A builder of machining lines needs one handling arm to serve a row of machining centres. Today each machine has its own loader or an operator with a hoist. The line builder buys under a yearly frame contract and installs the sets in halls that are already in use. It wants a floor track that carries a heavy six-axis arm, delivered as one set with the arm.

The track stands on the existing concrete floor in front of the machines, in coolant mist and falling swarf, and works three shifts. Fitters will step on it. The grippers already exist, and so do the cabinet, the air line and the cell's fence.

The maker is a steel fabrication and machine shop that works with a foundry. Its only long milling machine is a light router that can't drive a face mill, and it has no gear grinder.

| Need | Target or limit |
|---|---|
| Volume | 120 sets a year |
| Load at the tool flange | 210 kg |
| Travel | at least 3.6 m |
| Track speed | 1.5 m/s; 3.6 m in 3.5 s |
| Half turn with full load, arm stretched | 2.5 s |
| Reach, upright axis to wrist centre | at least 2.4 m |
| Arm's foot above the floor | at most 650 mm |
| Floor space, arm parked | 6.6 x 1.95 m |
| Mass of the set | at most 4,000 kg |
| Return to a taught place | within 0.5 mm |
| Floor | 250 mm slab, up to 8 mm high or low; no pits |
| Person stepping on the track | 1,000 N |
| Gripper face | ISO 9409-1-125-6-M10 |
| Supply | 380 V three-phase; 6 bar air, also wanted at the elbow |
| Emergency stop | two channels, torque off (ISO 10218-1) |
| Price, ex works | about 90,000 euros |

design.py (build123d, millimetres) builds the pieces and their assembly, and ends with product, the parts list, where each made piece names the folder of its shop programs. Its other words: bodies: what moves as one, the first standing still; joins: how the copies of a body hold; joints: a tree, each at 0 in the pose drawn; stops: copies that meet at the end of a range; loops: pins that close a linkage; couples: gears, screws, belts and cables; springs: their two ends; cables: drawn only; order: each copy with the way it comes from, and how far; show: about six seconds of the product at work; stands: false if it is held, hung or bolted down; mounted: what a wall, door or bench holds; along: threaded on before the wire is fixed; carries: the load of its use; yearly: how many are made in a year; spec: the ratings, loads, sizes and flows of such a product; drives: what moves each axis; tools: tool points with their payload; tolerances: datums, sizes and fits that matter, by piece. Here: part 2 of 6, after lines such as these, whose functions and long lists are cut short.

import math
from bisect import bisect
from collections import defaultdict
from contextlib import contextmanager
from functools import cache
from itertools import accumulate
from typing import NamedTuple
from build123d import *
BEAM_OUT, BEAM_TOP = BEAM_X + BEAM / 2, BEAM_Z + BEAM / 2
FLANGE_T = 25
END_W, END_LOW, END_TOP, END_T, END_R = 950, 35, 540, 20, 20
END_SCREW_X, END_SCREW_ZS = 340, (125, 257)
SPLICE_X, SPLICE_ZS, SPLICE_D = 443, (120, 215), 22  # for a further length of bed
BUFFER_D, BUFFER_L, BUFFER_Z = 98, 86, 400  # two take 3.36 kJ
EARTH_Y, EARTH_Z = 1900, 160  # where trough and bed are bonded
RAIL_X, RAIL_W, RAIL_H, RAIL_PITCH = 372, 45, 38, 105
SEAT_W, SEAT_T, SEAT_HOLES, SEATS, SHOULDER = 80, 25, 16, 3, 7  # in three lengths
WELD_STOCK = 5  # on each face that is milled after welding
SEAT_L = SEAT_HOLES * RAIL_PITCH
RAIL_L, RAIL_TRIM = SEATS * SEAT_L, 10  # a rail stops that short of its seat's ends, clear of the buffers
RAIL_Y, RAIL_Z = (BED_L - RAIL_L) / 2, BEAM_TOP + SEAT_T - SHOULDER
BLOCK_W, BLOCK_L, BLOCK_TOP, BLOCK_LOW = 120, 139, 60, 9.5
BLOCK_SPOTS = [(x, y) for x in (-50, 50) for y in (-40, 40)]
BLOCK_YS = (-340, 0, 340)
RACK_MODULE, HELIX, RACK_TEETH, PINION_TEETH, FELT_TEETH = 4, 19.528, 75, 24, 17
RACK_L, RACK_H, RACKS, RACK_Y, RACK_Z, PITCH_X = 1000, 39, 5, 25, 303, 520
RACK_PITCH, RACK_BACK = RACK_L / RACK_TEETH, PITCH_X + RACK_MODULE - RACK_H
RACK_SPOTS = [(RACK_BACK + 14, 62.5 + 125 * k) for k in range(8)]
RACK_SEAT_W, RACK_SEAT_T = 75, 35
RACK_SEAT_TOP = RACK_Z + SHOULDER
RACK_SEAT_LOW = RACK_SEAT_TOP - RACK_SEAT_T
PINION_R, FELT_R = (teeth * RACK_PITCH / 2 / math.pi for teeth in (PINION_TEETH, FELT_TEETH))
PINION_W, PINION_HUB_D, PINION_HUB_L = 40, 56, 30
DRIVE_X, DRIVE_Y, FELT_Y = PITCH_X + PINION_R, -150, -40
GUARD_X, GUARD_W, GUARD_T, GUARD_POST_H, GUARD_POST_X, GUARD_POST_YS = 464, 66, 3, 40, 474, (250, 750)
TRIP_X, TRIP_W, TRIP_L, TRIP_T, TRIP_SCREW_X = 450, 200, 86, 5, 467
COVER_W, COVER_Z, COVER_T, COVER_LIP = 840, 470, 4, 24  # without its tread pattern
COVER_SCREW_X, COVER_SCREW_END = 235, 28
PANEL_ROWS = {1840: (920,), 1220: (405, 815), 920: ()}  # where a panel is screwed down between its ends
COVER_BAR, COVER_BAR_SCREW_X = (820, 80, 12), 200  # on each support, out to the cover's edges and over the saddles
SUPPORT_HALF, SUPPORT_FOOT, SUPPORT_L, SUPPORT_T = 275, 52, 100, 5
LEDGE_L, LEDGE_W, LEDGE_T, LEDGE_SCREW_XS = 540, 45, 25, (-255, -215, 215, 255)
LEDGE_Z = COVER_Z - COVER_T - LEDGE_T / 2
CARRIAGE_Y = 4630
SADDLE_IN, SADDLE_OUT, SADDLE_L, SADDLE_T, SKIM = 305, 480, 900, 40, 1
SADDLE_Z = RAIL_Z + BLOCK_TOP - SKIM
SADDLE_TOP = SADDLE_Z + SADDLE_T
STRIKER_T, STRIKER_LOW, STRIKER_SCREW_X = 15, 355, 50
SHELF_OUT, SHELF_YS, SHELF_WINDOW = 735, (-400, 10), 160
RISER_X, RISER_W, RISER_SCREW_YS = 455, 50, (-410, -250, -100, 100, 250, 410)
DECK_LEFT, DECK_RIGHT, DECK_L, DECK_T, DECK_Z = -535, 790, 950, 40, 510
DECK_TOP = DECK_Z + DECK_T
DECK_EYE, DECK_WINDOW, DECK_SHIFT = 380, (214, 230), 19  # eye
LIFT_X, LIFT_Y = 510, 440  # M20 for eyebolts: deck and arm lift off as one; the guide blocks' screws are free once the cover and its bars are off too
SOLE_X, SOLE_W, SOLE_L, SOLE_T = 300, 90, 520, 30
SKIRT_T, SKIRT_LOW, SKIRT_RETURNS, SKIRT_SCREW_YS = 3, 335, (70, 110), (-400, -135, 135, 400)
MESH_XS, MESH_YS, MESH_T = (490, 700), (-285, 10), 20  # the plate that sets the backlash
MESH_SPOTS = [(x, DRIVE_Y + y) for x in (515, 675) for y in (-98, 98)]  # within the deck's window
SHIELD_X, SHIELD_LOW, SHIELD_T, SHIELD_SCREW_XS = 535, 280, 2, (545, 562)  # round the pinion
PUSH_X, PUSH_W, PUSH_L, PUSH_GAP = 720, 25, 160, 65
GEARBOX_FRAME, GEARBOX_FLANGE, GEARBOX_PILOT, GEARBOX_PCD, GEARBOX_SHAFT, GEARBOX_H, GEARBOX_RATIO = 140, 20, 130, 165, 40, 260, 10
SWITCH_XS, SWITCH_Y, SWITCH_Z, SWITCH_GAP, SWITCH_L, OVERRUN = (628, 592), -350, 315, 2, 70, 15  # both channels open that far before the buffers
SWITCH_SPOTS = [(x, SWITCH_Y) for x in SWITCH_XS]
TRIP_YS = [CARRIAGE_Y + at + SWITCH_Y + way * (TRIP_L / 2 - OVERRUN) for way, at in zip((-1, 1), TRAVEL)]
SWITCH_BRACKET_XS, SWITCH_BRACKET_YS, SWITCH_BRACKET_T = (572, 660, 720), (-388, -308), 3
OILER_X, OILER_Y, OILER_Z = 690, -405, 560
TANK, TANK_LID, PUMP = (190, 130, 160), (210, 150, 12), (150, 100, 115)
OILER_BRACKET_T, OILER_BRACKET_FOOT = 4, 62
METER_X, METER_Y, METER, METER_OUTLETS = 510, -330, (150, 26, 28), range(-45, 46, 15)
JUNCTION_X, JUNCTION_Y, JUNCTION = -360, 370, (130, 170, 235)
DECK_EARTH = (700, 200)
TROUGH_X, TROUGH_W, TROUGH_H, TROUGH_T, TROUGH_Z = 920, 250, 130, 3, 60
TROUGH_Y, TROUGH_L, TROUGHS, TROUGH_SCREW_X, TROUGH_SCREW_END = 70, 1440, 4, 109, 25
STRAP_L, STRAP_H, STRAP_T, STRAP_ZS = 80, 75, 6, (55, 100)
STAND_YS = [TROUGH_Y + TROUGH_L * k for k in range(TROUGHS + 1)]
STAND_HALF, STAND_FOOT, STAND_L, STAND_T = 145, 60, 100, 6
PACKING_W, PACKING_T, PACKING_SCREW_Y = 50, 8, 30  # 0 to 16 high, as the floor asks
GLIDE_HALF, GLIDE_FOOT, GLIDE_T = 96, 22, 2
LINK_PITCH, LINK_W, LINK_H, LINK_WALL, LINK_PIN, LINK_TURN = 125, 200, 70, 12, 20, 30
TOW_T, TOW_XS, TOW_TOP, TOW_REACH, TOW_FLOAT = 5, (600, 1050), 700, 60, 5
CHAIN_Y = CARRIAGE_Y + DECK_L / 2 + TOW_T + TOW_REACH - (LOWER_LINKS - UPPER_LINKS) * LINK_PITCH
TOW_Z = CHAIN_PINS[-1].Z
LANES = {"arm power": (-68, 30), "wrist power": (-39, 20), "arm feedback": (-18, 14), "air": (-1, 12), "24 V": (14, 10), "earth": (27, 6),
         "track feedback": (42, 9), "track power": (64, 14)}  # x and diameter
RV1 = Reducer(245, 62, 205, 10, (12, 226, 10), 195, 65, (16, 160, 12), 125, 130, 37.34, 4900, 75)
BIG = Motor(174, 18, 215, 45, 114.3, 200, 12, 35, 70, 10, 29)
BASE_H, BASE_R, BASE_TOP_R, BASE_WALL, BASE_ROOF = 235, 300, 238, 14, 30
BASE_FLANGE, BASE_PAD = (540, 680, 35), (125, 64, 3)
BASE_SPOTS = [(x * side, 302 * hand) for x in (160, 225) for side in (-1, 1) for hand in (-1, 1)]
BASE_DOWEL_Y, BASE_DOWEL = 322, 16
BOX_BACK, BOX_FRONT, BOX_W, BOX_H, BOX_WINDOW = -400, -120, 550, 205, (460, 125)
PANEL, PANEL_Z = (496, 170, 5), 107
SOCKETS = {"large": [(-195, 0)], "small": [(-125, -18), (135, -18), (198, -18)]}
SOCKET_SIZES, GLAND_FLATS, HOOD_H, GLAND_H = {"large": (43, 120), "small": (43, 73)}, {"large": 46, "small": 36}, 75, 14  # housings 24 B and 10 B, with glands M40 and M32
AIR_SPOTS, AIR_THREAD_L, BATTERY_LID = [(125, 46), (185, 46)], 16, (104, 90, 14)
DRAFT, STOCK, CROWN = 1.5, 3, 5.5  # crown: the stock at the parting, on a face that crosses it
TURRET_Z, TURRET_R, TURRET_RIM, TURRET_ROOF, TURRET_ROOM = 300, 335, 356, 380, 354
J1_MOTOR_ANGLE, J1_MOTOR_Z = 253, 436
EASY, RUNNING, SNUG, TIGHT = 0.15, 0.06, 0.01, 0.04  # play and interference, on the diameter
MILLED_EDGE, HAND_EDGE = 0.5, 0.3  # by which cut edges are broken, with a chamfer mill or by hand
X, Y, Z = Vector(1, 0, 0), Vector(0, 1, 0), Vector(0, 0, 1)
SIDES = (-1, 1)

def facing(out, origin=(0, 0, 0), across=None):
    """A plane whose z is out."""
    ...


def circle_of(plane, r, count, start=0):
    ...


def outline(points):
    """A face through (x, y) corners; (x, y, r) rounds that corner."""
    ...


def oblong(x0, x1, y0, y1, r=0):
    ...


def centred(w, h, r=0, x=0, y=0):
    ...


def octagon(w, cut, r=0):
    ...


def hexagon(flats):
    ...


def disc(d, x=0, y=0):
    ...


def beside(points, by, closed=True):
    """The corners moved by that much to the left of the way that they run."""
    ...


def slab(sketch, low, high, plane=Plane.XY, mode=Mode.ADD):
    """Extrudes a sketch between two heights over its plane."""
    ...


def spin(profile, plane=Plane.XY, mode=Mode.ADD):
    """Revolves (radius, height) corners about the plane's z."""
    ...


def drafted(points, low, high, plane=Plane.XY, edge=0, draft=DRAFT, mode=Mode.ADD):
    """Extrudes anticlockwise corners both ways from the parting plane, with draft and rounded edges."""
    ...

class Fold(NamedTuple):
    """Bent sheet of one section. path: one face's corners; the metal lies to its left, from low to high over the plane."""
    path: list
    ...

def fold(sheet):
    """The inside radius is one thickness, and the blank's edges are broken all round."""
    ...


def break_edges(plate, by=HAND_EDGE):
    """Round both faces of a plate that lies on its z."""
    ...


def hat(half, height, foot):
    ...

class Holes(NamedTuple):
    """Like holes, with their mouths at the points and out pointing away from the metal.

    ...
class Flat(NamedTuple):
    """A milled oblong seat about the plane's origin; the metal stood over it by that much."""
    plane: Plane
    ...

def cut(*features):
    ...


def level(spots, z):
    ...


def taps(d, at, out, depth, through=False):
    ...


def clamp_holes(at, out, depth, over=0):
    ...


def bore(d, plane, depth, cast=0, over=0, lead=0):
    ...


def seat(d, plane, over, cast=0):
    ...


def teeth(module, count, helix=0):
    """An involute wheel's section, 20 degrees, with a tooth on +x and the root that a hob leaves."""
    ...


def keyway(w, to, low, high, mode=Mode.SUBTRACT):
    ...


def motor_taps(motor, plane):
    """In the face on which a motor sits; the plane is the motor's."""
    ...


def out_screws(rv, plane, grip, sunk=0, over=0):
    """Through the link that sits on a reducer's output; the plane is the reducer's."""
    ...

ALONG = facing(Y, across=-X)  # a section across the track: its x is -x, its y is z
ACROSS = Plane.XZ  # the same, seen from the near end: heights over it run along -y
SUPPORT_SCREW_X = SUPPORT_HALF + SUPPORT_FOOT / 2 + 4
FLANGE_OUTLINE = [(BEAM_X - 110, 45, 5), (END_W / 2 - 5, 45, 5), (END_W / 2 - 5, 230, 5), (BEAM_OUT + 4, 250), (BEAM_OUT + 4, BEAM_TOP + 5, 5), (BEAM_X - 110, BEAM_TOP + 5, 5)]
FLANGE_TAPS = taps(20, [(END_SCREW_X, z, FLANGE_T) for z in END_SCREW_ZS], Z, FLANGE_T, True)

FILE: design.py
def make_end_flange():
    with BuildPart() as flange:
        slab(FLANGE_OUTLINE, 0, FLANGE_T)
        cut(FLANGE_TAPS)
    return flange.part


END_OUTLINE = oblong(-END_W / 2, END_W / 2, END_LOW, END_TOP, END_R)
END_SCREWS = Holes("clear", 20, [(x * END_SCREW_X, z, END_T) for x in SIDES for z in END_SCREW_ZS], Z, END_T)
BUFFER_SCREWS = Holes("clear", 12, [(x * RAIL_X, BUFFER_Z, END_T) for x in SIDES], Z, END_T)
LEDGE_SCREWS = Holes("sink", 6, [(x, LEDGE_Z, END_T) for x in LEDGE_SCREW_XS], Z, END_T)
SPLICE_HOLES = Holes("drill", SPLICE_D, [(x * SPLICE_X, z, END_T) for x in SIDES for z in SPLICE_ZS], Z, END_T, through=True)


def make_end_plate():
    with BuildPart() as plate:
        slab(END_OUTLINE, 0, END_T)
        break_edges(plate, MILLED_EDGE)
        cut(END_SCREWS, BUFFER_SCREWS, LEDGE_SCREWS, SPLICE_HOLES)
    return plate.part


BUFFER_TAP = taps(12, [(0, 0, 0)], Z, 20)


def make_buffer():
    with BuildPart() as buffer:
        spin([(0, 0), (0.4 * BUFFER_D, 0), (BUFFER_D / 2 + 2, -BUFFER_L / 2, 60), (0.4 * BUFFER_D, -BUFFER_L), (0, -BUFFER_L)])
        cut(BUFFER_TAP)
    return buffer.part


RAIL_SEAT_CUTS = [Flat(Plane.XY.offset(SEAT_T), SEAT_W + 8, SEAT_L + 40, WELD_STOCK), Flat(Plane((SEAT_W / 2 - RAIL_W / 2, 0, SEAT_T - SHOULDER)), SEAT_W, SEAT_L + 40, SHOULDER),
                  taps(12, [(0, RAIL_PITCH * (k + 0.5) - SEAT_L / 2, SEAT_T - SHOULDER) for k in range(SEAT_HOLES)], Z, SEAT_T - SHOULDER, True)]


def make_rail_seat():
    with BuildPart() as strip:
        slab(centred(SEAT_W, SEAT_L), 0, SEAT_T)
        cut(*RAIL_SEAT_CUTS)
    return strip.part


def rail_section(play=0):
    half = [(RAIL_W / 2, 0), (RAIL_W / 2, 12), (RAIL_W / 2 - 5, 17), (RAIL_W / 2 - 5, 23), (RAIL_W / 2, 28), (RAIL_W / 2, RAIL_H - 4), (RAIL_W / 2 - 4, RAIL_H)]
    return beside(half + [(-x, z) for x, z in half[::-1]], -play)


RAIL_SCREWS = Holes("clear", 12, [(0, RAIL_PITCH * (k + 0.5), RAIL_H) for k in range(SEATS * SEAT_HOLES)], Z, RAIL_H, 17)


def make_rail():
    """Without the flush caps that close its holes"""
    with BuildPart() as rail:
        slab(rail_section(), RAIL_TRIM, RAIL_L - RAIL_TRIM, ALONG)
        cut(RAIL_SCREWS)
    return rail.part


BLOCK_TAPS = taps(12, level(BLOCK_SPOTS, BLOCK_TOP), Z, 22, True)


def make_block():
    with BuildPart() as block:
        slab(oblong(-43, 43, BLOCK_LOW, BLOCK_TOP - 1, 3), -BLOCK_L / 2, BLOCK_L / 2, ALONG)  # with end caps and scrapers
        slab(oblong(-BLOCK_W / 2, BLOCK_W / 2, BLOCK_TOP - 22, BLOCK_TOP), -50, 50, ALONG)
        slab(rail_section(0.03), -BLOCK_L, BLOCK_L, ALONG, Mode.SUBTRACT)
        cut(BLOCK_TAPS)
    return block.part


TRIP_SPOTS = [(TRIP_SCREW_X, y) for y in (-25, 25)]
RACK_SEAT_CUTS = [Flat(Plane((BEAM_OUT + RACK_SEAT_W / 2 + 2, RACK_L / 2, RACK_SEAT_TOP)), RACK_SEAT_W + 5, RACK_L + 40, WELD_STOCK),
                  Flat(Plane((RACK_BACK + 25, RACK_L / 2, RACK_Z)), 50, RACK_L + 40, SHOULDER), taps(8, level(RACK_SPOTS, RACK_Z), Z, 18),
                  taps(6, [(GUARD_POST_X, y, RACK_SEAT_TOP) for y in GUARD_POST_YS], Z, 14),
                  taps(8, [(x, (at - RACK_Y) % RACK_L + y, RACK_SEAT_LOW) for at in TRIP_YS for x, y in TRIP_SPOTS], -Z, 15)]


def make_rack_seat():
    with BuildPart() as strip:
        slab(oblong(BEAM_OUT, BEAM_OUT + RACK_SEAT_W, 0, RACK_L), RACK_SEAT_LOW, RACK_SEAT_TOP)
        cut(*RACK_SEAT_CUTS)
    return strip.part


RACK_SCREWS = Holes("clear", 8, [(x, RACK_L * k + y, RACK_H) for k in range(RACKS) for x, y in RACK_SPOTS], Z, RACK_H, 9)


def make_rack():
    """Its lengths are butted to a toothed gauge, and drawn as one"""
    slope, slant = math.tan(math.radians(20)) / math.cos(math.radians(HELIX)), math.tan(math.radians(HELIX))
    tip, root = (RACK_PITCH / 4 - 0.05 - h * RACK_MODULE * slope for h in (1, -1.25))
    row = [(PITCH_X + h * RACK_MODULE, RACK_PITCH * (k + 0.5) + y) for k in range(RACKS * RACK_TEETH) for h, y in ((-1.25, -root), (1, -tip), (1, tip), (-1.25, root))]
    floor = PITCH_X - 1.25 * RACK_MODULE
    with BuildPart() as rack:
        face = Pos(0, slant * RACK_H / 2) * outline([(RACK_BACK, 0), (floor, 0), *row, (floor, RACKS * RACK_L), (RACK_BACK, RACKS * RACK_L)])
        add(Solid.extrude(face, (0, -slant * RACK_H, RACK_H)))
        cut(RACK_SCREWS)
    return rack.part


GUARD_OUTLINE = oblong(GUARD_X, GUARD_X + GUARD_W, 0.5, RACK_L - 0.5, 2)
GUARD_SCREWS = Holes("clear", 6, [(GUARD_POST_X, y, GUARD_T) for y in GUARD_POST_YS], Z, GUARD_T)


def make_rack_guard():
    with BuildPart() as guard:
        slab(GUARD_OUTLINE, 0, GUARD_T)
        break_edges(guard)
        cut(GUARD_SCREWS)
    return guard.part


TRIP_OUTLINE = oblong(TRIP_X, TRIP_X + TRIP_W, -TRIP_L / 2, TRIP_L / 2, 4)
TRIP_SCREWS = Holes("clear", 8, level(TRIP_SPOTS, 0), -Z, TRIP_T)


def make_trip_plate():
    with BuildPart() as plate:
        slab(TRIP_OUTLINE, 0, TRIP_T)
        cut(TRIP_SCREWS)
    return plate.part


def bent(sheet, *holes):
    with BuildPart() as piece:
        fold(sheet)
        cut(*holes)
    return piece.part


SUPPORT_H = COVER_Z - COVER_T - COVER_BAR[2] - BEAM_TOP
SUPPORT = Fold(hat(SUPPORT_HALF, SUPPORT_H - SUPPORT_T, SUPPORT_FOOT), SUPPORT_T, -SUPPORT_L / 2, SUPPORT_L / 2, ACROSS)
SUPPORT_SCREWS = Holes("clear", 8, [(x * SUPPORT_SCREW_X, y, SUPPORT_T) for x in SIDES for y in (-30, 30)], Z, SUPPORT_T)
SUPPORT_TAPS = taps(8, [(x * COVER_BAR_SCREW_X, 0, SUPPORT_H) for x in SIDES], Z, SUPPORT_T, True)


def make_cover_support():
    return bent(SUPPORT, SUPPORT_SCREWS, SUPPORT_TAPS)


COVER_BAR_SCREWS = Holes("sink", 8, [(x * COVER_BAR_SCREW_X, 0, COVER_BAR[2]) for x in SIDES], Z, COVER_BAR[2])
COVER_BAR_TAPS = taps(5, [(x * COVER_SCREW_X, y * COVER_SCREW_END, COVER_BAR[2]) for x in SIDES for y in (-1, 0, 1)], Z, COVER_BAR[2], True)


def make_cover_bar():
    with BuildPart() as bar:
        slab(centred(*COVER_BAR[:2]), 0, COVER_BAR[2])
        cut(COVER_BAR_SCREWS, COVER_BAR_TAPS)
    return bar.part


LEDGE_HOLES = [taps(6, [(x, 0, 0) for x in LEDGE_SCREW_XS], -Y, 13), taps(5, [(x * COVER_SCREW_X, COVER_SCREW_END, LEDGE_T / 2) for x in SIDES], Z, 11)]


def make_cover_ledge():
    with BuildPart() as ledge:
        slab(oblong(-LEDGE_L / 2, LEDGE_L / 2, 0, LEDGE_W), -LEDGE_T / 2, LEDGE_T / 2)
        cut(*LEDGE_HOLES)
    return ledge.part


def panel_sheet(length):
    half = COVER_W / 2
    return Fold([(half, -COVER_LIP), (half, 0), (-half, 0), (-half, -COVER_LIP)], COVER_T, 0.5, length - 0.5, ALONG)


def panel_screws(length):
    ys = [COVER_SCREW_END, length - COVER_SCREW_END, *PANEL_ROWS[length]]
    return Holes("sink", 5, [(x * COVER_SCREW_X, y, 0) for y in ys for x in SIDES], Z, COVER_T)


def make_cover_panel(length):
    return bent(panel_sheet(length), panel_screws(length))


# ======== Trough and chain

TROUGH = Fold([(-TROUGH_W / 2, TROUGH_H), (-TROUGH_W / 2, 0), (TROUGH_W / 2, 0), (TROUGH_W / 2, TROUGH_H)], TROUGH_T, 0.5, TROUGH_L - 0.5, ALONG)
TROUGH_ENDS = [(x * TROUGH_SCREW_X, y) for y in (TROUGH_SCREW_END, TROUGH_L - TROUGH_SCREW_END) for x in SIDES]
TROUGH_SCREWS = Holes("clear", 6, level(TROUGH_ENDS, TROUGH_T), Z, TROUGH_T)
STRAP_HOLES = [Holes("clear", 6, [(side * TROUGH_W / 2, y, z) for _, y in TROUGH_ENDS[::2] for z in STRAP_ZS], X * side, TROUGH_T) for side in SIDES]
TROUGH_EARTH = Holes("clear", 6, [(-TROUGH_W / 2, EARTH_Y - STAND_YS[1], EARTH_Z - TROUGH_Z - 25)], -X, TROUGH_T)


def make_trough():
    return bent(TROUGH, TROUGH_SCREWS, *STRAP_HOLES, TROUGH_EARTH)


STRAP_OUTLINE = centred(STRAP_L, STRAP_H, 5, 0, sum(STRAP_ZS) / 2)
STRAP_TAPS = taps(6, [(x * TROUGH_SCREW_END, z, 0) for x in SIDES for z in STRAP_ZS], -Z, STRAP_T, True)


def make_trough_strap():
    with BuildPart() as strap:
        slab(STRAP_OUTLINE, 0, STRAP_T)
        cut(STRAP_TAPS)
    return strap.part


STAND = Fold([(x, z + PACKING_T) for x, z in hat(STAND_HALF - STAND_T, TROUGH_Z - PACKING_T - STAND_T, STAND_FOOT)], STAND_T, -STAND_L / 2, STAND_L / 2, ACROSS)
STAND_ANCHORS = Holes("clear", 12, [(x * (STAND_HALF + 34), 0, PACKING_T + STAND_T) for x in SIDES], Z, PACKING_T + STAND_T)  # through foot and packing
PACKING_SCREWS = Holes("clear", 6, [(x * (STAND_HALF + 34), x * PACKING_SCREW_Y, PACKING_T + STAND_T) for x in SIDES], Z, STAND_T)
STAND_TAPS = taps(6, [(x * TROUGH_SCREW_X, y * TROUGH_SCREW_END, TROUGH_Z) for x in SIDES for y in SIDES], Z, STAND_T, True)


def make_trough_stand():
    return bent(STAND, STAND_ANCHORS, PACKING_SCREWS, STAND_TAPS)


PACKING_OUT = STAND_HALF - STAND_T + STAND_FOOT
PACKING_HOLE = Holes("clear", 12, [(STAND_HALF + 34, 0, PACKING_T)], Z, PACKING_T)
PACKING_TAP = taps(6, [(STAND_HALF + 34, PACKING_SCREW_Y, PACKING_T)], Z, PACKING_T, True)


def make_stand_packing():
    """Its thickness is chosen to suit the floor."""
    with BuildPart() as packing:
        slab(oblong(PACKING_OUT - PACKING_W, PACKING_OUT, -STAND_L / 2, STAND_L / 2), 0, PACKING_T)
        cut(PACKING_HOLE, PACKING_TAP)
    return packing.part


GLIDE = Fold(hat(GLIDE_HALF, LINK_H - GLIDE_T, GLIDE_FOOT), GLIDE_T, 1, TROUGH_L - 1, ALONG)
GLIDE_SCREWS = Holes("clear", 6, level(TROUGH_ENDS, GLIDE_T), Z, GLIDE_T)


def make_glide_bar():
    return bent(GLIDE, GLIDE_SCREWS)


SIDEWAYS = facing(X)  # its x is y, its y is z
CHEEK_IN, CHEEK_MID, CHEEK_OUT, LINK_PLAY, LINK_SKIN = LINK_W / 2 - LINK_WALL, LINK_W / 2 - LINK_WALL / 2, LINK_W / 2, 0.2, 4


def both_sides(sketch, low, high, mode=Mode.ADD):
    slab(sketch, low, high, SIDEWAYS, mode)
    slab(sketch, -high, -low, SIDEWAYS, mode)


def make_chain_link():
    """Closed all round. The outer lids meet when the chain is straight, the inner ones at its bend radius."""
    r, gap = LINK_H / 2, LINK_H / 2 * math.tan(math.radians(LINK_TURN / 2)) + 0.1
    with BuildPart() as link:
        both_sides(outline(oblong(18, LINK_PITCH, -r, r)) + disc(LINK_H, LINK_PITCH) - disc(LINK_H + 4 * LINK_PLAY), CHEEK_IN, CHEEK_MID)
        both_sides(outline(oblong(0, LINK_PITCH - 18, -r, r)) + disc(LINK_H) - disc(LINK_H + 4 * LINK_PLAY, LINK_PITCH), CHEEK_MID + LINK_PLAY, CHEEK_OUT)
        both_sides(oblong(r + 2, LINK_PITCH - r - 2, -r, r), CHEEK_IN - 1, CHEEK_OUT)
        both_sides(disc(LINK_PIN, LINK_PITCH), CHEEK_IN, CHEEK_OUT)
        both_sides(disc(LINK_PIN + LINK_PLAY), CHEEK_MID, CHEEK_OUT, Mode.SUBTRACT)
        slab(oblong(0.1, LINK_PITCH - 0.1, -r, LINK_SKIN - r), LINK_PLAY - CHEEK_IN, CHEEK_IN - LINK_PLAY, SIDEWAYS)
        slab(oblong(gap, LINK_PITCH - gap, r - LINK_SKIN, r), LINK_PLAY - CHEEK_IN, CHEEK_IN - LINK_PLAY, SIDEWAYS)
        for x in SIDES:  # the slots by which a lid is prised off
            slab(centred(30, 8, 0, x * 58, LINK_PITCH / 2), -r, 1.5 - r, mode=Mode.SUBTRACT)
    return link.part


ANCHOR_END_Y = STAND_YS[1] + TROUGH_SCREW_END - CHAIN_Y
FIXED_END_SCREWS = Holes("clear", 6, [(x * TROUGH_SCREW_X, ANCHOR_END_Y, LINK_SKIN - LINK_H / 2 - 0.2) for x in SIDES], Z, LINK_SKIN)


def cable_grip(w, h, r=0):
    """A split insert that grips each cable."""
    return outline(centred(w, h, r)) - [disc(d + 0.4, -x) for x, d in LANES.values()]


def make_fixed_end():
    r = LINK_H / 2
    with BuildPart() as end:
        both_sides(outline(oblong(ANCHOR_END_Y - 20, 0, -r, r)) + disc(LINK_H), CHEEK_IN, CHEEK_MID)
        both_sides(disc(LINK_PIN), CHEEK_IN, CHEEK_OUT)
        slab(oblong(-TROUGH_SCREW_X - 9, TROUGH_SCREW_X + 9, ANCHOR_END_Y - 20, -r - 2), -r - 0.2, LINK_SKIN - r - 0.2)
        slab(oblong(-r - 2, -0.1, -r, LINK_SKIN - r), LINK_PLAY - CHEEK_IN, CHEEK_IN - LINK_PLAY, SIDEWAYS)
        slab(cable_grip(2 * CHEEK_MID, LINK_H), ANCHOR_END_Y + 14, ANCHOR_END_Y + 24, ALONG)
        cut(FIXED_END_SCREWS)
    return end.part


TOW_SPOTS = [(x * 114, z * 22) for x in SIDES for z in SIDES]
TOW_END_SCREWS = Holes("clear", 8, [(x, 8 - TOW_REACH, z) for x, z in TOW_SPOTS], Y, 8)
CHAIN_WINDOW = (2 * CHEEK_IN, LINK_H - 14, 8)


def make_moving_end():
    """The last link's pins float in its slots."""
    r = LINK_H / 2
    with BuildPart() as end:
        both_sides(outline([(-TOW_REACH, -r), (r - 8, -r, r - 2), (r - 8, r, r - 2), (-TOW_REACH, r)]), CHEEK_MID + LINK_PLAY, CHEEK_OUT)
        both_sides(centred(LINK_PIN + LINK_PLAY + 2 * TOW_FLOAT, LINK_PIN + LINK_PLAY, (LINK_PIN + LINK_PLAY) / 2), CHEEK_MID, CHEEK_OUT, Mode.SUBTRACT)
        slab(cable_grip(TROUGH_W, LINK_H, 6), -TOW_REACH, 8 - TOW_REACH, ALONG)
        cut(TOW_END_SCREWS)
    return end.part


TOW_FACE = DECK_L / 2 + TOW_T
TOW = Fold([(DECK_L / 2 - 45, TOW_TOP), (TOW_FACE, TOW_TOP), (TOW_FACE, DECK_Z)][::-1], TOW_T, *TOW_XS, SIDEWAYS)
TOW_SCREWS = Holes("clear", 10, [(TOW_XS[0] + 25 + 45 * k, TOW_FACE, DECK_Z + DECK_T / 2) for k in range(4)], Y, TOW_T)
TOW_BOLTS = Holes("clear", 8, [(TROUGH_X + x, DECK_L / 2, TOW_Z + z) for x, z in TOW_SPOTS], -Y, TOW_T)
TOW_WINDOW = Flat(ALONG.shift_origin((TROUGH_X, 0, TOW_Z)).offset(DECK_L / 2 - 0.01), *CHAIN_WINDOW[:2], TOW_T + 0.01, CHAIN_WINDOW[2])


def make_chain_bracket():
    return bent(TOW, TOW_SCREWS, TOW_BOLTS, TOW_WINDOW)


# ======== Carriage

SADDLE_OUTLINE = oblong(SADDLE_IN, SADDLE_OUT, -SADDLE_L / 2, SADDLE_L / 2)
SHELF_OUTLINE = [*SADDLE_OUTLINE[:2], (SADDLE_OUT, SHELF_YS[0], 20), (SHELF_OUT, SHELF_YS[0], 10), (SHELF_OUT, SHELF_YS[1], 10), (SADDLE_OUT, SHELF_YS[1], 20), *SADDLE_OUTLINE[2:]]
SHELF_OPENING = centred(SHELF_WINDOW, SHELF_WINDOW, 20, DRIVE_X, DRIVE_Y)
BLOCK_SCREWS = Holes("clear", 12, [(RAIL_X + x, at + y, SADDLE_TOP) for at in BLOCK_YS for x, y in BLOCK_SPOTS], Z, SADDLE_T, 15)
SADDLE_CLAMPS = clamp_holes([(RAIL_X, y, SADDLE_TOP) for y in (-435, -170, 170, 435)], Z, SADDLE_T)
RISER_TAPS = taps(16, [(RISER_X, y, SADDLE_TOP - SKIM) for y in RISER_SCREW_YS], Z, SADDLE_T - SKIM, True)
STRIKER_SPOTS = [(x * STRIKER_SCREW_X, SADDLE_Z + SADDLE_T / 2) for x in SIDES]
STRIKER_TAPS = [taps(8, [(RAIL_X + x, way * SADDLE_L / 2, z) for x, z in STRIKER_SPOTS], Y * way, 18) for way in SIDES]
SADDLE_CUTS = [*(Flat(facing(-Z, (RAIL_X - 8, y, SADDLE_Z + SKIM)), BLOCK_W + 20, BLOCK_L + 26, SKIM) for y in BLOCK_YS),
               Flat(Plane((RISER_X, 0, SADDLE_TOP - SKIM)), RISER_W + 8, SADDLE_L + 40, SKIM), BLOCK_SCREWS, SADDLE_CLAMPS, RISER_TAPS, *STRIKER_TAPS]
MESH_SCREWS = Holes("clear", 12, level(MESH_SPOTS, SADDLE_TOP), Z, SADDLE_T)
MESH_HOLES = MESH_SCREWS._replace(kind="drill", d=16, through=True)  # oversize: the plate slides 2 mm each way, and push screws set it
PUSH_SCREWS = Holes("clear", 10, [(PUSH_X, DRIVE_Y + y, SADDLE_TOP) for y in (-30, 30)], Z, SADDLE_T)
SWITCH_BRACKET_SPOTS = [(SWITCH_BRACKET_XS[2] - 20, sum(SWITCH_BRACKET_YS) / 2 + y) for y in (-22, 22)]
FELT_X = PITCH_X + FELT_R
OIL_WAY = Holes("drill", 16, [(FELT_X, FELT_Y, SADDLE_TOP)], Z, SADDLE_T, through=True)
SHELF_CUTS = [MESH_HOLES, PUSH_SCREWS, OIL_WAY, taps(6, level(SWITCH_BRACKET_SPOTS, SADDLE_Z), -Z, 13)]


def make_saddle():
    with BuildPart() as saddle:
        slab(SADDLE_OUTLINE, SADDLE_Z, SADDLE_TOP)
        cut(*SADDLE_CUTS)
    return saddle.part


def make_drive_saddle():
    with BuildPart() as saddle:
        slab(outline(SHELF_OUTLINE) - outline(SHELF_OPENING), SADDLE_Z, SADDLE_TOP)
        cut(*SADDLE_CUTS, *SHELF_CUTS)
    return saddle.part


STRIKER_HALF, STRIKER_NOTCH = RAIL_X - SADDLE_IN, (RAIL_W / 2 + 3.5, RAIL_Z + RAIL_H + 4)
STRIKER_SIDE = [(STRIKER_NOTCH[0], STRIKER_NOTCH[1], 4), (STRIKER_NOTCH[0], STRIKER_LOW, 2), (STRIKER_HALF, STRIKER_LOW, 8), (STRIKER_HALF, SADDLE_TOP - 2, 4)]
STRIKER_OUTLINE = STRIKER_SIDE + [(-x, z, r) for x, z, r in STRIKER_SIDE[::-1]]
STRIKER_SCREWS = Holes("sink", 8, level(STRIKER_SPOTS, STRIKER_T), Z, STRIKER_T)


def make_striker():
    """It straddles the rail, and meets most of the face of a buffer."""
    with BuildPart() as striker:
        slab(STRIKER_OUTLINE, 0, STRIKER_T)
        cut(STRIKER_SCREWS)
    return striker.part


RISER_H = DECK_Z + WELD_STOCK - SADDLE_TOP + SKIM
RISER_HOLES = Holes("clear", 16, [(0, y, RISER_H) for y in RISER_SCREW_YS], Z, RISER_H)


def make_riser():
    with BuildPart() as riser:
        slab(centred(RISER_W, SADDLE_L), 0, RISER_H)
        cut(RISER_HOLES)
    return riser.part


DECK_OUTLINE = oblong(DECK_LEFT, DECK_RIGHT, -DECK_L / 2, DECK_L / 2, 5)
DECK_OPENING = centred(*DECK_WINDOW, 20, DRIVE_X + DECK_SHIFT, DRIVE_Y)
DECK_SCREWS = Holes("clear", 16, [(x * RISER_X, y, DECK_TOP) for x in SIDES for y in RISER_SCREW_YS], Z, DECK_T, 17)
OILER_BACK = OILER_Y + TANK_LID[1] / 2
OILER_FOOT_SPOTS = [(OILER_X + x, OILER_BACK + 40) for x in (-70, 70)]
METER_SPOTS = [(METER_X + x * (METER[0] / 2 - 10), METER_Y) for x in SIDES]
JUNCTION_SPOTS = [(JUNCTION_X + x, JUNCTION_Y + y * (JUNCTION[1] / 2 + 10)) for x in (-40, 40) for y in SIDES]
DECK_CLAMPS = clamp_holes([(x, y, DECK_TOP) for x in (-515, 750) for y in (-20, 330)], Z, DECK_T)
RISER_SEATS = [Flat(facing(-Z, (x * (RISER_X + 1 - EASY), 0, DECK_Z + WELD_STOCK)), RISER_W + 2, DECK_L + 40, WELD_STOCK) for x in SIDES]  # their inner edges align the risers
DECK_CUTS = [DECK_SCREWS, DECK_CLAMPS, *RISER_SEATS, taps(20, [(x * LIFT_X, y * LIFT_Y, DECK_TOP) for x in SIDES for y in SIDES], Z, DECK_T, True),
             taps(8, level(OILER_FOOT_SPOTS, DECK_TOP), Z, 16), taps(6, level(JUNCTION_SPOTS, DECK_TOP), Z, 14),
             taps(5, level(METER_SPOTS, DECK_TOP), Z, 12), taps(6, [(*DECK_EARTH, DECK_TOP)], Z, 14),
             taps(10, [(x, DECK_L / 2, z) for x, _, z in TOW_SCREWS.at], Y, 22),
             *(taps(6, [(x, y, DECK_Z + DECK_T / 2) for y in SKIRT_SCREW_YS], out, 13) for x, out in ((DECK_LEFT, -X), (DECK_RIGHT, X)))]


def deck_outline():
    return outline(DECK_OUTLINE) - outline(DECK_OPENING) - disc(DECK_EYE)


def make_deck():
    with BuildPart() as deck:
        slab(deck_outline(), DECK_Z, DECK_TOP)
        break_edges(deck, MILLED_EDGE)
        cut(*DECK_CUTS)
    return deck.part


SOLE_CUTS = [Flat(Plane.XY.offset(SOLE_T), SOLE_W + 8, SOLE_L + 40, WELD_STOCK), taps(20, [(y - SOLE_X, x, SOLE_T) for x, y in BASE_SPOTS if y > 0], Z, SOLE_T, True),
             Holes("ream", BASE_DOWEL, [(BASE_DOWEL_Y - SOLE_X, 0, SOLE_T)], Z, SOLE_T, through=True)]


def make_sole():
    with BuildPart() as sole:
        slab(centred(SOLE_W, SOLE_L), 0, SOLE_T)
        cut(*SOLE_CUTS)
    return sole.part


SKIRT_END = DECK_L / 2 + SKIRT_T + 0.5
LEFT_FACE, RIGHT_FACE = DECK_LEFT - SKIRT_T, DECK_RIGHT + SKIRT_T
LEFT_SKIRT = Fold([(LEFT_FACE + SKIRT_RETURNS[0], SKIRT_END), (LEFT_FACE, SKIRT_END), (LEFT_FACE, -SKIRT_END), (LEFT_FACE + SKIRT_RETURNS[0], -SKIRT_END)], SKIRT_T, SKIRT_LOW, DECK_TOP, Plane.XY)
RIGHT_SKIRT = Fold([(RIGHT_FACE - SKIRT_RETURNS[1], -SKIRT_END), (RIGHT_FACE, -SKIRT_END), (RIGHT_FACE, DECK_L / 2 - 1)], SKIRT_T, SKIRT_LOW, DECK_TOP, Plane.XY)
LEFT_SKIRT_SCREWS, RIGHT_SKIRT_SCREWS = (Holes("clear", 6, [(x, y, DECK_Z + DECK_T / 2) for y in SKIRT_SCREW_YS], out, SKIRT_T) for x, out in ((LEFT_FACE, -X), (RIGHT_FACE, X)))


def make_left_skirt():
    return bent(LEFT_SKIRT, LEFT_SKIRT_SCREWS)


def make_right_skirt():
    return bent(RIGHT_SKIRT, RIGHT_SKIRT_SCREWS)


GEARBOX = Plane((DRIVE_X, DRIVE_Y, SADDLE_Z))
MESH_LOW = SADDLE_Z - MESH_T
SHIELD_SCREW_Z = MESH_LOW + MESH_T / 2
MESH_OUTLINE = oblong(*MESH_XS, *MESH_YS, 6)
GEARBOX_SCREWS = Holes("clear", 12, circle_of(Plane.XY.offset(GEARBOX_FLANGE), GEARBOX_PCD / 2, 4, 45), Z, GEARBOX_FLANGE)
MESH_PILOT = bore(GEARBOX_PILOT, GEARBOX, MESH_T + 0.3, GEARBOX_PILOT - 6)
MESH_CLAMPS = clamp_holes([(x, DRIVE_Y + y, SADDLE_Z) for x, y in ((600, -115), (600, 115), (680, 0))], Z, MESH_T)
MESH_CUTS = [MESH_PILOT, MESH_CLAMPS, taps(12, level(MESH_SPOTS, SADDLE_Z) + circle_of(GEARBOX, GEARBOX_PCD / 2, 4, 45), Z, MESH_T, True),
             taps(10, [(FELT_X, FELT_Y, SADDLE_Z)], Z, MESH_T, True), *(taps(6, [(x, y, SHIELD_SCREW_Z) for x in SHIELD_SCREW_XS], Y * way, 13) for way, y in zip(SIDES, MESH_YS))]


def make_mesh_plate():
    with BuildPart() as plate:
        slab(MESH_OUTLINE, MESH_LOW, SADDLE_Z)
        cut(*MESH_CUTS)
    return plate.part


SHIELD_YS = (MESH_YS[0] - SHIELD_T, MESH_YS[1] + SHIELD_T)
SHIELD = Fold([(SHIELD_YS[0], SADDLE_Z - 1), (SHIELD_YS[0], SHIELD_LOW), (SHIELD_YS[1], SHIELD_LOW), (SHIELD_YS[1], SADDLE_Z - 1)], SHIELD_T, SHIELD_X, MESH_XS[1] - 8, SIDEWAYS)
SHIELD_SCREWS = [Holes("clear", 6, [(x, y, SHIELD_SCREW_Z) for x in SHIELD_SCREW_XS], Y * way, SHIELD_T) for way, y in zip(SIDES, SHIELD_YS)]


def make_pinion_guard():
    return bent(SHIELD, *SHIELD_SCREWS)


PUSH_TAPS = taps(10, [(PUSH_X + PUSH_W / 2, DRIVE_Y + y * PUSH_GAP, SADDLE_Z - PUSH_W / 2) for y in SIDES], X, PUSH_W, True)
PUSH_HOLES = [PUSH_TAPS, taps(10, [(x, y, SADDLE_Z) for x, y, _ in PUSH_SCREWS.at], Z, PUSH_W, True)]


def make_push_block():
    with BuildPart() as block:
        slab(centred(PUSH_W, PUSH_L, 0, PUSH_X, DRIVE_Y), SADDLE_Z - PUSH_W, SADDLE_Z)
        cut(*PUSH_HOLES)
    return block.part


PINION_Z = RACK_Z + 1
PINION_L, PINION_KEY = PINION_W + PINION_HUB_L, (12, GEARBOX_SHAFT / 2 + 3.3)

SHAFT_END, SHAFT_SHOULDER = PINION_Z + 1 - SADDLE_Z, PINION_Z + PINION_L - SADDLE_Z
GEARBOX_MOTOR = facing(-Z, (0, 0, GEARBOX_H))
GEARBOX_TAPS = motor_taps(BIG, GEARBOX_MOTOR)
GEARBOX_SHAFT_TAP = taps(12, [(0, 0, SHAFT_END)], -Z, 28)


def gearbox_output_profile(play=0):
    return [(25 + play, -15), (25 + play, 30 - play), (52 + play, 30 - play), (52 + play, 95 + play), (0, 95 + play)]


def gearbox_input_profile(play=0):
    return [(0, 60 - play), (12 + play, 60 - play), (12 + play, 175 - play), (36 + play, 175 - play), (36 + play, 190 + play), (30 + play, 190 + play), (30 + play, GEARBOX_H - 8)]


def make_gearbox_case():
    """It is screwed down from above, by a key through its motor flange, and comes out through the deck's window."""
    with BuildPart() as case:
        slab(centred(GEARBOX_FRAME, GEARBOX_FRAME, 12), 0, GEARBOX_FLANGE)
        spin([(0, -15), (GEARBOX_PILOT / 2 - 0.03, -15), (GEARBOX_PILOT / 2 - 0.03, 0), (68, 0), (68, 165), (74, 172), (74, 205), (70, 210), (70, GEARBOX_H - 34), (0, GEARBOX_H - 34)])
        slab(octagon(180, 12), GEARBOX_H - 34, GEARBOX_H)
        spin([(0, -15), *gearbox_output_profile(0.03)], mode=Mode.SUBTRACT)
        spin([*gearbox_input_profile(0.03), (BIG.pilot / 2, GEARBOX_H - 8), (BIG.pilot / 2, GEARBOX_H), (0, GEARBOX_H)], mode=Mode.SUBTRACT)
        cut(GEARBOX_TAPS, GEARBOX_SCREWS, Holes("drill", 14, circle_of(Plane.XY.offset(GEARBOX_H), GEARBOX_PCD / 2, 4, 45), Z, 34, through=True))
    return case.part


def make_gearbox_output():
    with BuildPart() as shaft:
        spin([(0, SHAFT_END), (GEARBOX_SHAFT / 2 - 1, SHAFT_END), (GEARBOX_SHAFT / 2, SHAFT_END + 1), (GEARBOX_SHAFT / 2, SHAFT_SHOULDER), (25, SHAFT_SHOULDER), *gearbox_output_profile()[1:]])
        spin([*gearbox_input_profile(0.03), (0, GEARBOX_H - 8)], mode=Mode.SUBTRACT)
        keyway(PINION_KEY[0], GEARBOX_SHAFT / 2 + 3, SHAFT_END + 5, SHAFT_SHOULDER - 5, Mode.ADD)
        cut(GEARBOX_SHAFT_TAP)
    return shaft.part


def make_gearbox_input():
    """Sun shaft and clamp hub."""
    with BuildPart() as hub:
        spin([*gearbox_input_profile(), (BIG.shaft / 2, GEARBOX_H - 8), (BIG.shaft / 2, GEARBOX_H - BIG.reach - 2), (0, GEARBOX_H - BIG.reach - 2)])
        keyway(BIG.key, BIG.shaft / 2 + 3.3, GEARBOX_H - BIG.reach, GEARBOX_H)
    return hub.part


def helical(count, width):
    """Right-handed; the tooth on +x lies there at half the width."""
    twist = math.degrees(width * math.tan(math.radians(HELIX)) / (count * RACK_PITCH / 2 / math.pi))
    add(Solid.extrude_linear_with_rotation(Rot(0, 0, -twist / 2) * teeth(RACK_MODULE, count, HELIX), (0, 0, 0), (0, 0, width), twist))


def on_rack(y, radius):
    """How far a wheel at y on the carriage is turned."""
    middle = (PINION_Z + PINION_W / 2 - RACK_Z - RACK_H / 2) * math.tan(math.radians(HELIX))
    return 180 + math.degrees((CARRIAGE_Y + y - RACK_Y + middle) % RACK_PITCH / radius)


def make_track_pinion():
    with BuildPart() as pinion:
        helical(PINION_TEETH, PINION_W)
        slab(disc(PINION_HUB_D), PINION_W, PINION_L)
        slab(disc(GEARBOX_SHAFT), 0, PINION_L, mode=Mode.SUBTRACT)
        keyway(*PINION_KEY, 0, PINION_L)
    return pinion.part


PINION_CAP_D, PINION_CAP_T = 56, 6
PINION_CAP_HOLE = Holes("clear", 12, [(0, 0, 0)], -Z, PINION_CAP_T)


def make_pinion_cap():
    with BuildPart() as cap:
        slab(disc(PINION_CAP_D), 0, PINION_CAP_T)
        cut(PINION_CAP_HOLE)
    return cap.part


def make_felt_wheel():
    with BuildPart() as wheel:
        helical(FELT_TEETH, PINION_W)
        slab(disc(12.1), 0, PINION_W, mode=Mode.SUBTRACT)
    return wheel.part


FELT_AXLE_L = MESH_LOW - PINION_Z


def make_felt_axle():
    """Hollow; the oil comes in at its top."""
    with BuildPart() as axle:
        spin([(0, -4), (12, -4), (12, -0.1), (6, -0.1), (6, PINION_W + 0.1), (11, PINION_W + 0.1), (11, FELT_AXLE_L), (5, FELT_AXLE_L), (5, FELT_AXLE_L + 15), (2, FELT_AXLE_L + 15), (2, 10), (0, 10)])
    return axle.part


SWITCH_BRACKET = Fold([(SWITCH_BRACKET_XS[0], SWITCH_Z), (SWITCH_BRACKET_XS[1], SWITCH_Z), (SWITCH_BRACKET_XS[1], SADDLE_Z - SWITCH_BRACKET_T), (SWITCH_BRACKET_XS[2], SADDLE_Z - SWITCH_BRACKET_T)],
                      SWITCH_BRACKET_T, -SWITCH_BRACKET_YS[1], -SWITCH_BRACKET_YS[0], ACROSS)
SWITCH_BRACKET_SCREWS = Holes("clear", 6, level(SWITCH_BRACKET_SPOTS, SADDLE_Z - SWITCH_BRACKET_T), -Z, SWITCH_BRACKET_T)
SWITCH_HOLES = Holes("drill", 12.5, level(SWITCH_SPOTS, SWITCH_Z + SWITCH_BRACKET_T), Z, SWITCH_BRACKET_T, through=True)


def make_switch_bracket():
    return bent(SWITCH_BRACKET, SWITCH_BRACKET_SCREWS, SWITCH_HOLES)


def make_switch():
    with BuildPart() as switch:
        spin([(0, 0), (6, 0), (6, SWITCH_L - 12), (4.5, SWITCH_L - 12), (4.5, SWITCH_L), (0, SWITCH_L)])
    return switch.part


OILER_SPOTS = [(x, z) for x in (-75, 75) for z in (40, 130)]
OILER_TAPS = taps(6, [(x, TANK_LID[1] / 2, z) for x, z in OILER_SPOTS], Y, 10)
OILER_BRACKET = Fold([(OILER_BACK, OILER_Z + TANK[2]), (OILER_BACK, DECK_TOP), (OILER_BACK + OILER_BRACKET_FOOT, DECK_TOP)], OILER_BRACKET_T, OILER_X - TANK[0] / 2, OILER_X + TANK[0] / 2, SIDEWAYS)
OILER_SCREWS = Holes("clear", 6, [(OILER_X + x, OILER_BACK + OILER_BRACKET_T, OILER_Z + z) for x, z in OILER_SPOTS], Y, OILER_BRACKET_T)
OILER_FOOT_SCREWS = Holes("clear", 8, level(OILER_FOOT_SPOTS, DECK_TOP + OILER_BRACKET_T), Z, OILER_BRACKET_T)
PUMP_Z = TANK[2] + TANK_LID[2]
PUMP_FRONT = facing(-Y, (15, 15 - PUMP[1] / 2, PUMP_Z + PUMP[2] / 2))


def make_oiler_bracket():
    return bent(OILER_BRACKET, OILER_SCREWS, OILER_FOOT_SCREWS)


def make_oiler_tank():
    with BuildPart() as tank:
        slab(centred(*TANK[:2], 10), 0, TANK[2])
        slab(centred(TANK[0] - 12, TANK[1] - 12, 6), 5, TANK[2], mode=Mode.SUBTRACT)
        for x in (-45, 45):  # sight panels
            slab(centred(68, 110, 4, x, 78), TANK[1] / 2 - 3, TANK[1], ACROSS, Mode.SUBTRACT)
        for x in (-75, 75):
            slab(oblong(x - 12, x + 12, TANK[1] / 2 - 10, TANK_LID[1] / 2), 20, TANK[2] - 10)
        cut(OILER_TAPS)
    return tank.part


def make_oiler_pump():
    with BuildPart() as pump:
        slab(centred(*PUMP[:2], 8, 15, 15), PUMP_Z, PUMP_Z + PUMP[2])
        fillet(pump.faces().sort_by(Axis.Z)[-1].edges(), 5)
        slab(centred(*TANK_LID[:2], 12), TANK[2], PUMP_Z)
        slab(disc(40, 15, 15), 20, TANK[2])
        slab(centred(62, 84, 4, -36, 4), -1.5, 0, PUMP_FRONT, Mode.SUBTRACT)  # timer panel
        for x in (-26, -12):
            for z in (0, 22):
                slab(disc(9, x, z), -1.5, 1.5, PUMP_FRONT)
        slab(outline(centred(70, 56, 8, 15, PUMP_Z + PUMP[2])) - outline(centred(50, 36, 4, 15, PUMP_Z + PUMP[2])), -22, -8, ACROSS)  # hand lever
        slab(disc(14, 90, -55), PUMP_Z, PUMP_Z + 14)  # outlet, G1/8
    return pump.part


def make_oiler_gauge():
    with BuildPart() as gauge:
        spin([(0, 0), (22, 0), (22, 22), (19, 22), (19, 19), (0, 19)], PUMP_FRONT.shift_origin(PUMP_FRONT.from_local_coords((32, -22))))
    return gauge.part


def make_oiler_cap():
    with BuildPart() as cap:
        spin([(0, 0), (19, 0), (19, 16, 3), (0, 16)], Plane((-60, -55, PUMP_Z)))
    return cap.part


METER_SCREWS = Holes("clear", 5, level(METER_SPOTS, DECK_TOP + METER[2]), Z, METER[2])


def make_metering_block():
    with BuildPart() as block:
        slab(centred(*METER[:2], 2, METER_X, METER_Y), DECK_TOP, DECK_TOP + METER[2])
        for x in METER_OUTLETS:
            slab(Pos(METER_X + x, METER_Y) * outline(hexagon(11)), DECK_TOP + METER[2], DECK_TOP + METER[2] + 14)
        cut(METER_SCREWS)
    return block.part


JUNCTION_SCREWS = Holes("clear", 6, level(JUNCTION_SPOTS, DECK_TOP + 4), Z, 4)
JUNCTION_LID_Z = DECK_TOP + JUNCTION[2]


def make_junction_box():
    with BuildPart() as box:
        slab(centred(*JUNCTION[:2], 6, JUNCTION_X, JUNCTION_Y), DECK_TOP, JUNCTION_LID_Z)
        slab(centred(JUNCTION[0] - 4, JUNCTION[1] - 4, 4, JUNCTION_X, JUNCTION_Y), DECK_TOP + 2, JUNCTION_LID_Z, mode=Mode.SUBTRACT)
        slab(centred(100, JUNCTION[1] + 36, 6, JUNCTION_X, JUNCTION_Y), DECK_TOP, DECK_TOP + 4)
        slab(centred(24, 90, 0, JUNCTION_X, JUNCTION_Y), DECK_TOP + 2, DECK_TOP + 45)  # terminals
        for y in (40, 65):  # glands
            gland = facing(X, (JUNCTION_X + JUNCTION[0] / 2, JUNCTION_Y + y, DECK_TOP + 18))
            slab(hexagon(20), 0, 14, gland)
            slab(disc(11), -3, 14, gland, Mode.SUBTRACT)
        cut(JUNCTION_SCREWS)
    return box.part


def make_junction_lid():
    with BuildPart() as lid:
        slab(centred(JUNCTION[0] + 4, JUNCTION[1] + 4, 8, JUNCTION_X, JUNCTION_Y), JUNCTION_LID_Z - 14, JUNCTION_LID_Z + 2)
        slab(centred(*JUNCTION[:2], 6, JUNCTION_X, JUNCTION_Y), JUNCTION_LID_Z - 14, JUNCTION_LID_Z, mode=Mode.SUBTRACT)
    return lid.part


# ======== Arm. A casting is its outside less its cores, less what is machined.

def casting(outside, cores, cuts):
    with BuildPart() as piece:
        add(outside)
        if cores:
            add(cores, mode=Mode.SUBTRACT)
        cut(*cuts)
    return piece.part


def side_on(points, y0, y1, edge=0, draft=DRAFT, mode=Mode.ADD):
    """Drafted corners in X and Z, drawn along Y."""
    drafted(points, -y1, -y0, ACROSS, edge, draft, mode)


def lying(profile, plane, pull=Z):
    """Revolves about an axis that lies in the parting; both ends lean back from there."""
    heights, r = [p[1] for p in profile], max(p[0] for p in profile) + 10
    with BuildPart() as round_body:
        spin(profile, plane)
        drafted(oblong(min(heights), max(heights), -r, r), -r, r, Plane(plane.origin, plane.z_dir, pull), draft=1.1, mode=Mode.INTERSECT)
    return round_body.part


def drum(r, low, high, edge):
    """The profile of a barrel that is parted at height 0."""
    lean = math.tan(math.radians(DRAFT))
    return [(0, low), (r + low * lean, low, edge), (r, 0), (r - high * lean, high, edge), (0, high)]


# ---- Base

J1 = facing(-Z, (0, 0, TURRET_Z), X.rotate(Axis.Z, J1_MOTOR_ANGLE))
BASE_PARTING = Plane.XY.offset(BASE_PAD[2])
BOX_LEAN = math.tan(math.radians(DRAFT))
PANEL_PLANE = facing(Vector(-1, 0, BOX_LEAN).normalized(), (BOX_BACK + (PANEL_Z - BASE_PAD[2]) * BOX_LEAN, 0, PANEL_Z), -Y)
PANEL_SPOTS = [(x, y * (PANEL[1] / 2 - 10)) for x in (-228, -60, 60, 228) for y in SIDES]
BASE_PAD_SPOTS = [(x * 192, y * 300) for x in SIDES for y in SIDES]
BASE_SCREWS = Holes("clear", 20, level(BASE_SPOTS, BASE_FLANGE[2]), Z, BASE_FLANGE[2], 1.5)
BASE_DOWELS = Holes("ream", BASE_DOWEL, [(0, y * BASE_DOWEL_Y, BASE_FLANGE[2]) for y in SIDES], Z, BASE_FLANGE[2] - BASE_PAD[2], through=True)
BASE_CLAMPS = clamp_holes([(248, y * 215, BASE_FLANGE[2]) for y in SIDES], Z, BASE_FLANGE[2] - BASE_PAD[2])
J1_OUT_SCREWS = out_screws(RV1, J1, BASE_ROOF + 2, 2)
BASE_CUTS = [*(Flat(facing(-Z, (x, y, 0)), BASE_PAD[0] + 16, BASE_PAD[1] + 16, STOCK) for x, y in BASE_PAD_SPOTS), J1_OUT_SCREWS,
             seat(2 * BASE_TOP_R + 4, Plane.XY.offset(BASE_H), STOCK, 236), bore(2 * RV1.spigot_r, Plane.XY.offset(BASE_H), BASE_ROOF + 2, 242),
             BASE_SCREWS, BASE_DOWELS, BASE_CLAMPS, taps(6, [PANEL_PLANE.from_local_coords(p) for p in PANEL_SPOTS], PANEL_PLANE.z_dir, BASE_WALL + 1, True)]


@cache
def base_outside():
    top = BASE_FLANGE[2] - BASE_PAD[2]
    with BuildPart() as base:
        drafted(centred(*BASE_FLANGE[:2], 45), 0, top, BASE_PARTING, 4)
        spin([(0, 0), (BASE_R + 14, 0), (BASE_R + 12, top + 1, 4), (BASE_R - 2, top + 3, 10), (BASE_TOP_R + 1, 205, 30), (BASE_TOP_R - 1, BASE_H), (0, BASE_H)], BASE_PARTING)
        drafted(oblong(BOX_BACK, BOX_FRONT, -BOX_W / 2, BOX_W / 2, 22), 0, BOX_H - BASE_PAD[2], BASE_PARTING, 10)
        for angle in (75, 105, 255, 285):  # ribs
            add(Rot(0, 0, angle) * Solid.make_loft([(Pos(0, 0, z) * outline(oblong(200, r, -w, w))).outer_wire() for z, r, w in ((20, 334, 11), (205, 250, 6))], ruled=True))
        for x, y in BASE_PAD_SPOTS:
            drafted(centred(*BASE_PAD[:2], 12, x, y), -BASE_PAD[2] - STOCK, 0, BASE_PARTING)
    return base.part


@cache
def base_core():
    roof = BASE_H - BASE_ROOF - BASE_PAD[2] - 2
    with BuildPart() as core:
        drafted(oblong(BOX_BACK - 40, BOX_BACK + 10, -BOX_WINDOW[0] / 2 - 10, BOX_WINDOW[0] / 2 + 10), 0, 175, BASE_PARTING)  # print of the window
        add(base_outside(), mode=Mode.SUBTRACT)
        spin([(0, -40), (BASE_R - 18, -40), (BASE_R - 16, 0), (BASE_R - 18, 40), (BASE_TOP_R - BASE_WALL, roof, 12), (121, roof), (121, BASE_H), (120, BASE_H + 25), (0, BASE_H + 25)], BASE_PARTING)
        drafted(oblong(BOX_BACK + BASE_WALL, BOX_FRONT - BASE_WALL, BASE_WALL - BOX_W / 2, BOX_W / 2 - BASE_WALL, 16), -40, BOX_H - BASE_PAD[2] - BASE_WALL, BASE_PARTING, 6)
        slab(centred(*BOX_WINDOW, 15), -BASE_WALL - 5, 20, PANEL_PLANE)
    return core.part


def make_base():
    return casting(base_outside(), [base_core()], BASE_CUTS)


def socket_screws(size, spots, z):
    return [(x, y + way * (SOCKET_SIZES[size][1] / 2 + 7), z) for x, y in spots for way in SIDES]


BATTERY_X, BATTERY_SCREW_X = -25, 44
PANEL_SCREWS = Holes("clear", 6, level(PANEL_SPOTS, PANEL[2]), Z, PANEL[2])
SOCKET_SCREWS = Holes("clear", 4, [p for size, spots in SOCKETS.items() for p in socket_screws(size, spots, PANEL[2] + 4)], Z, 4)
BATTERY_SCREWS = Holes("clear", 4, [(BATTERY_X + x * BATTERY_SCREW_X, 0, PANEL[2] + BATTERY_LID[2]) for x in SIDES], Z, BATTERY_LID[2])
PANEL_OUTLINE = centred(*PANEL[:2], 8)
PANEL_OPENINGS = [*(centred(SOCKET_SIZES[size][0] - 4, SOCKET_SIZES[size][1] - 4, 3, x, y) for size, spots in SOCKETS.items() for x, y in spots), centred(72, 72, 4, BATTERY_X)]
PANEL_HOLES = [PANEL_SCREWS, taps(4, [(x, y, PANEL[2]) for x, y, _ in SOCKET_SCREWS.at + BATTERY_SCREWS.at], Z, PANEL[2], True), taps(16, level(AIR_SPOTS, PANEL[2]), Z, PANEL[2], True)]
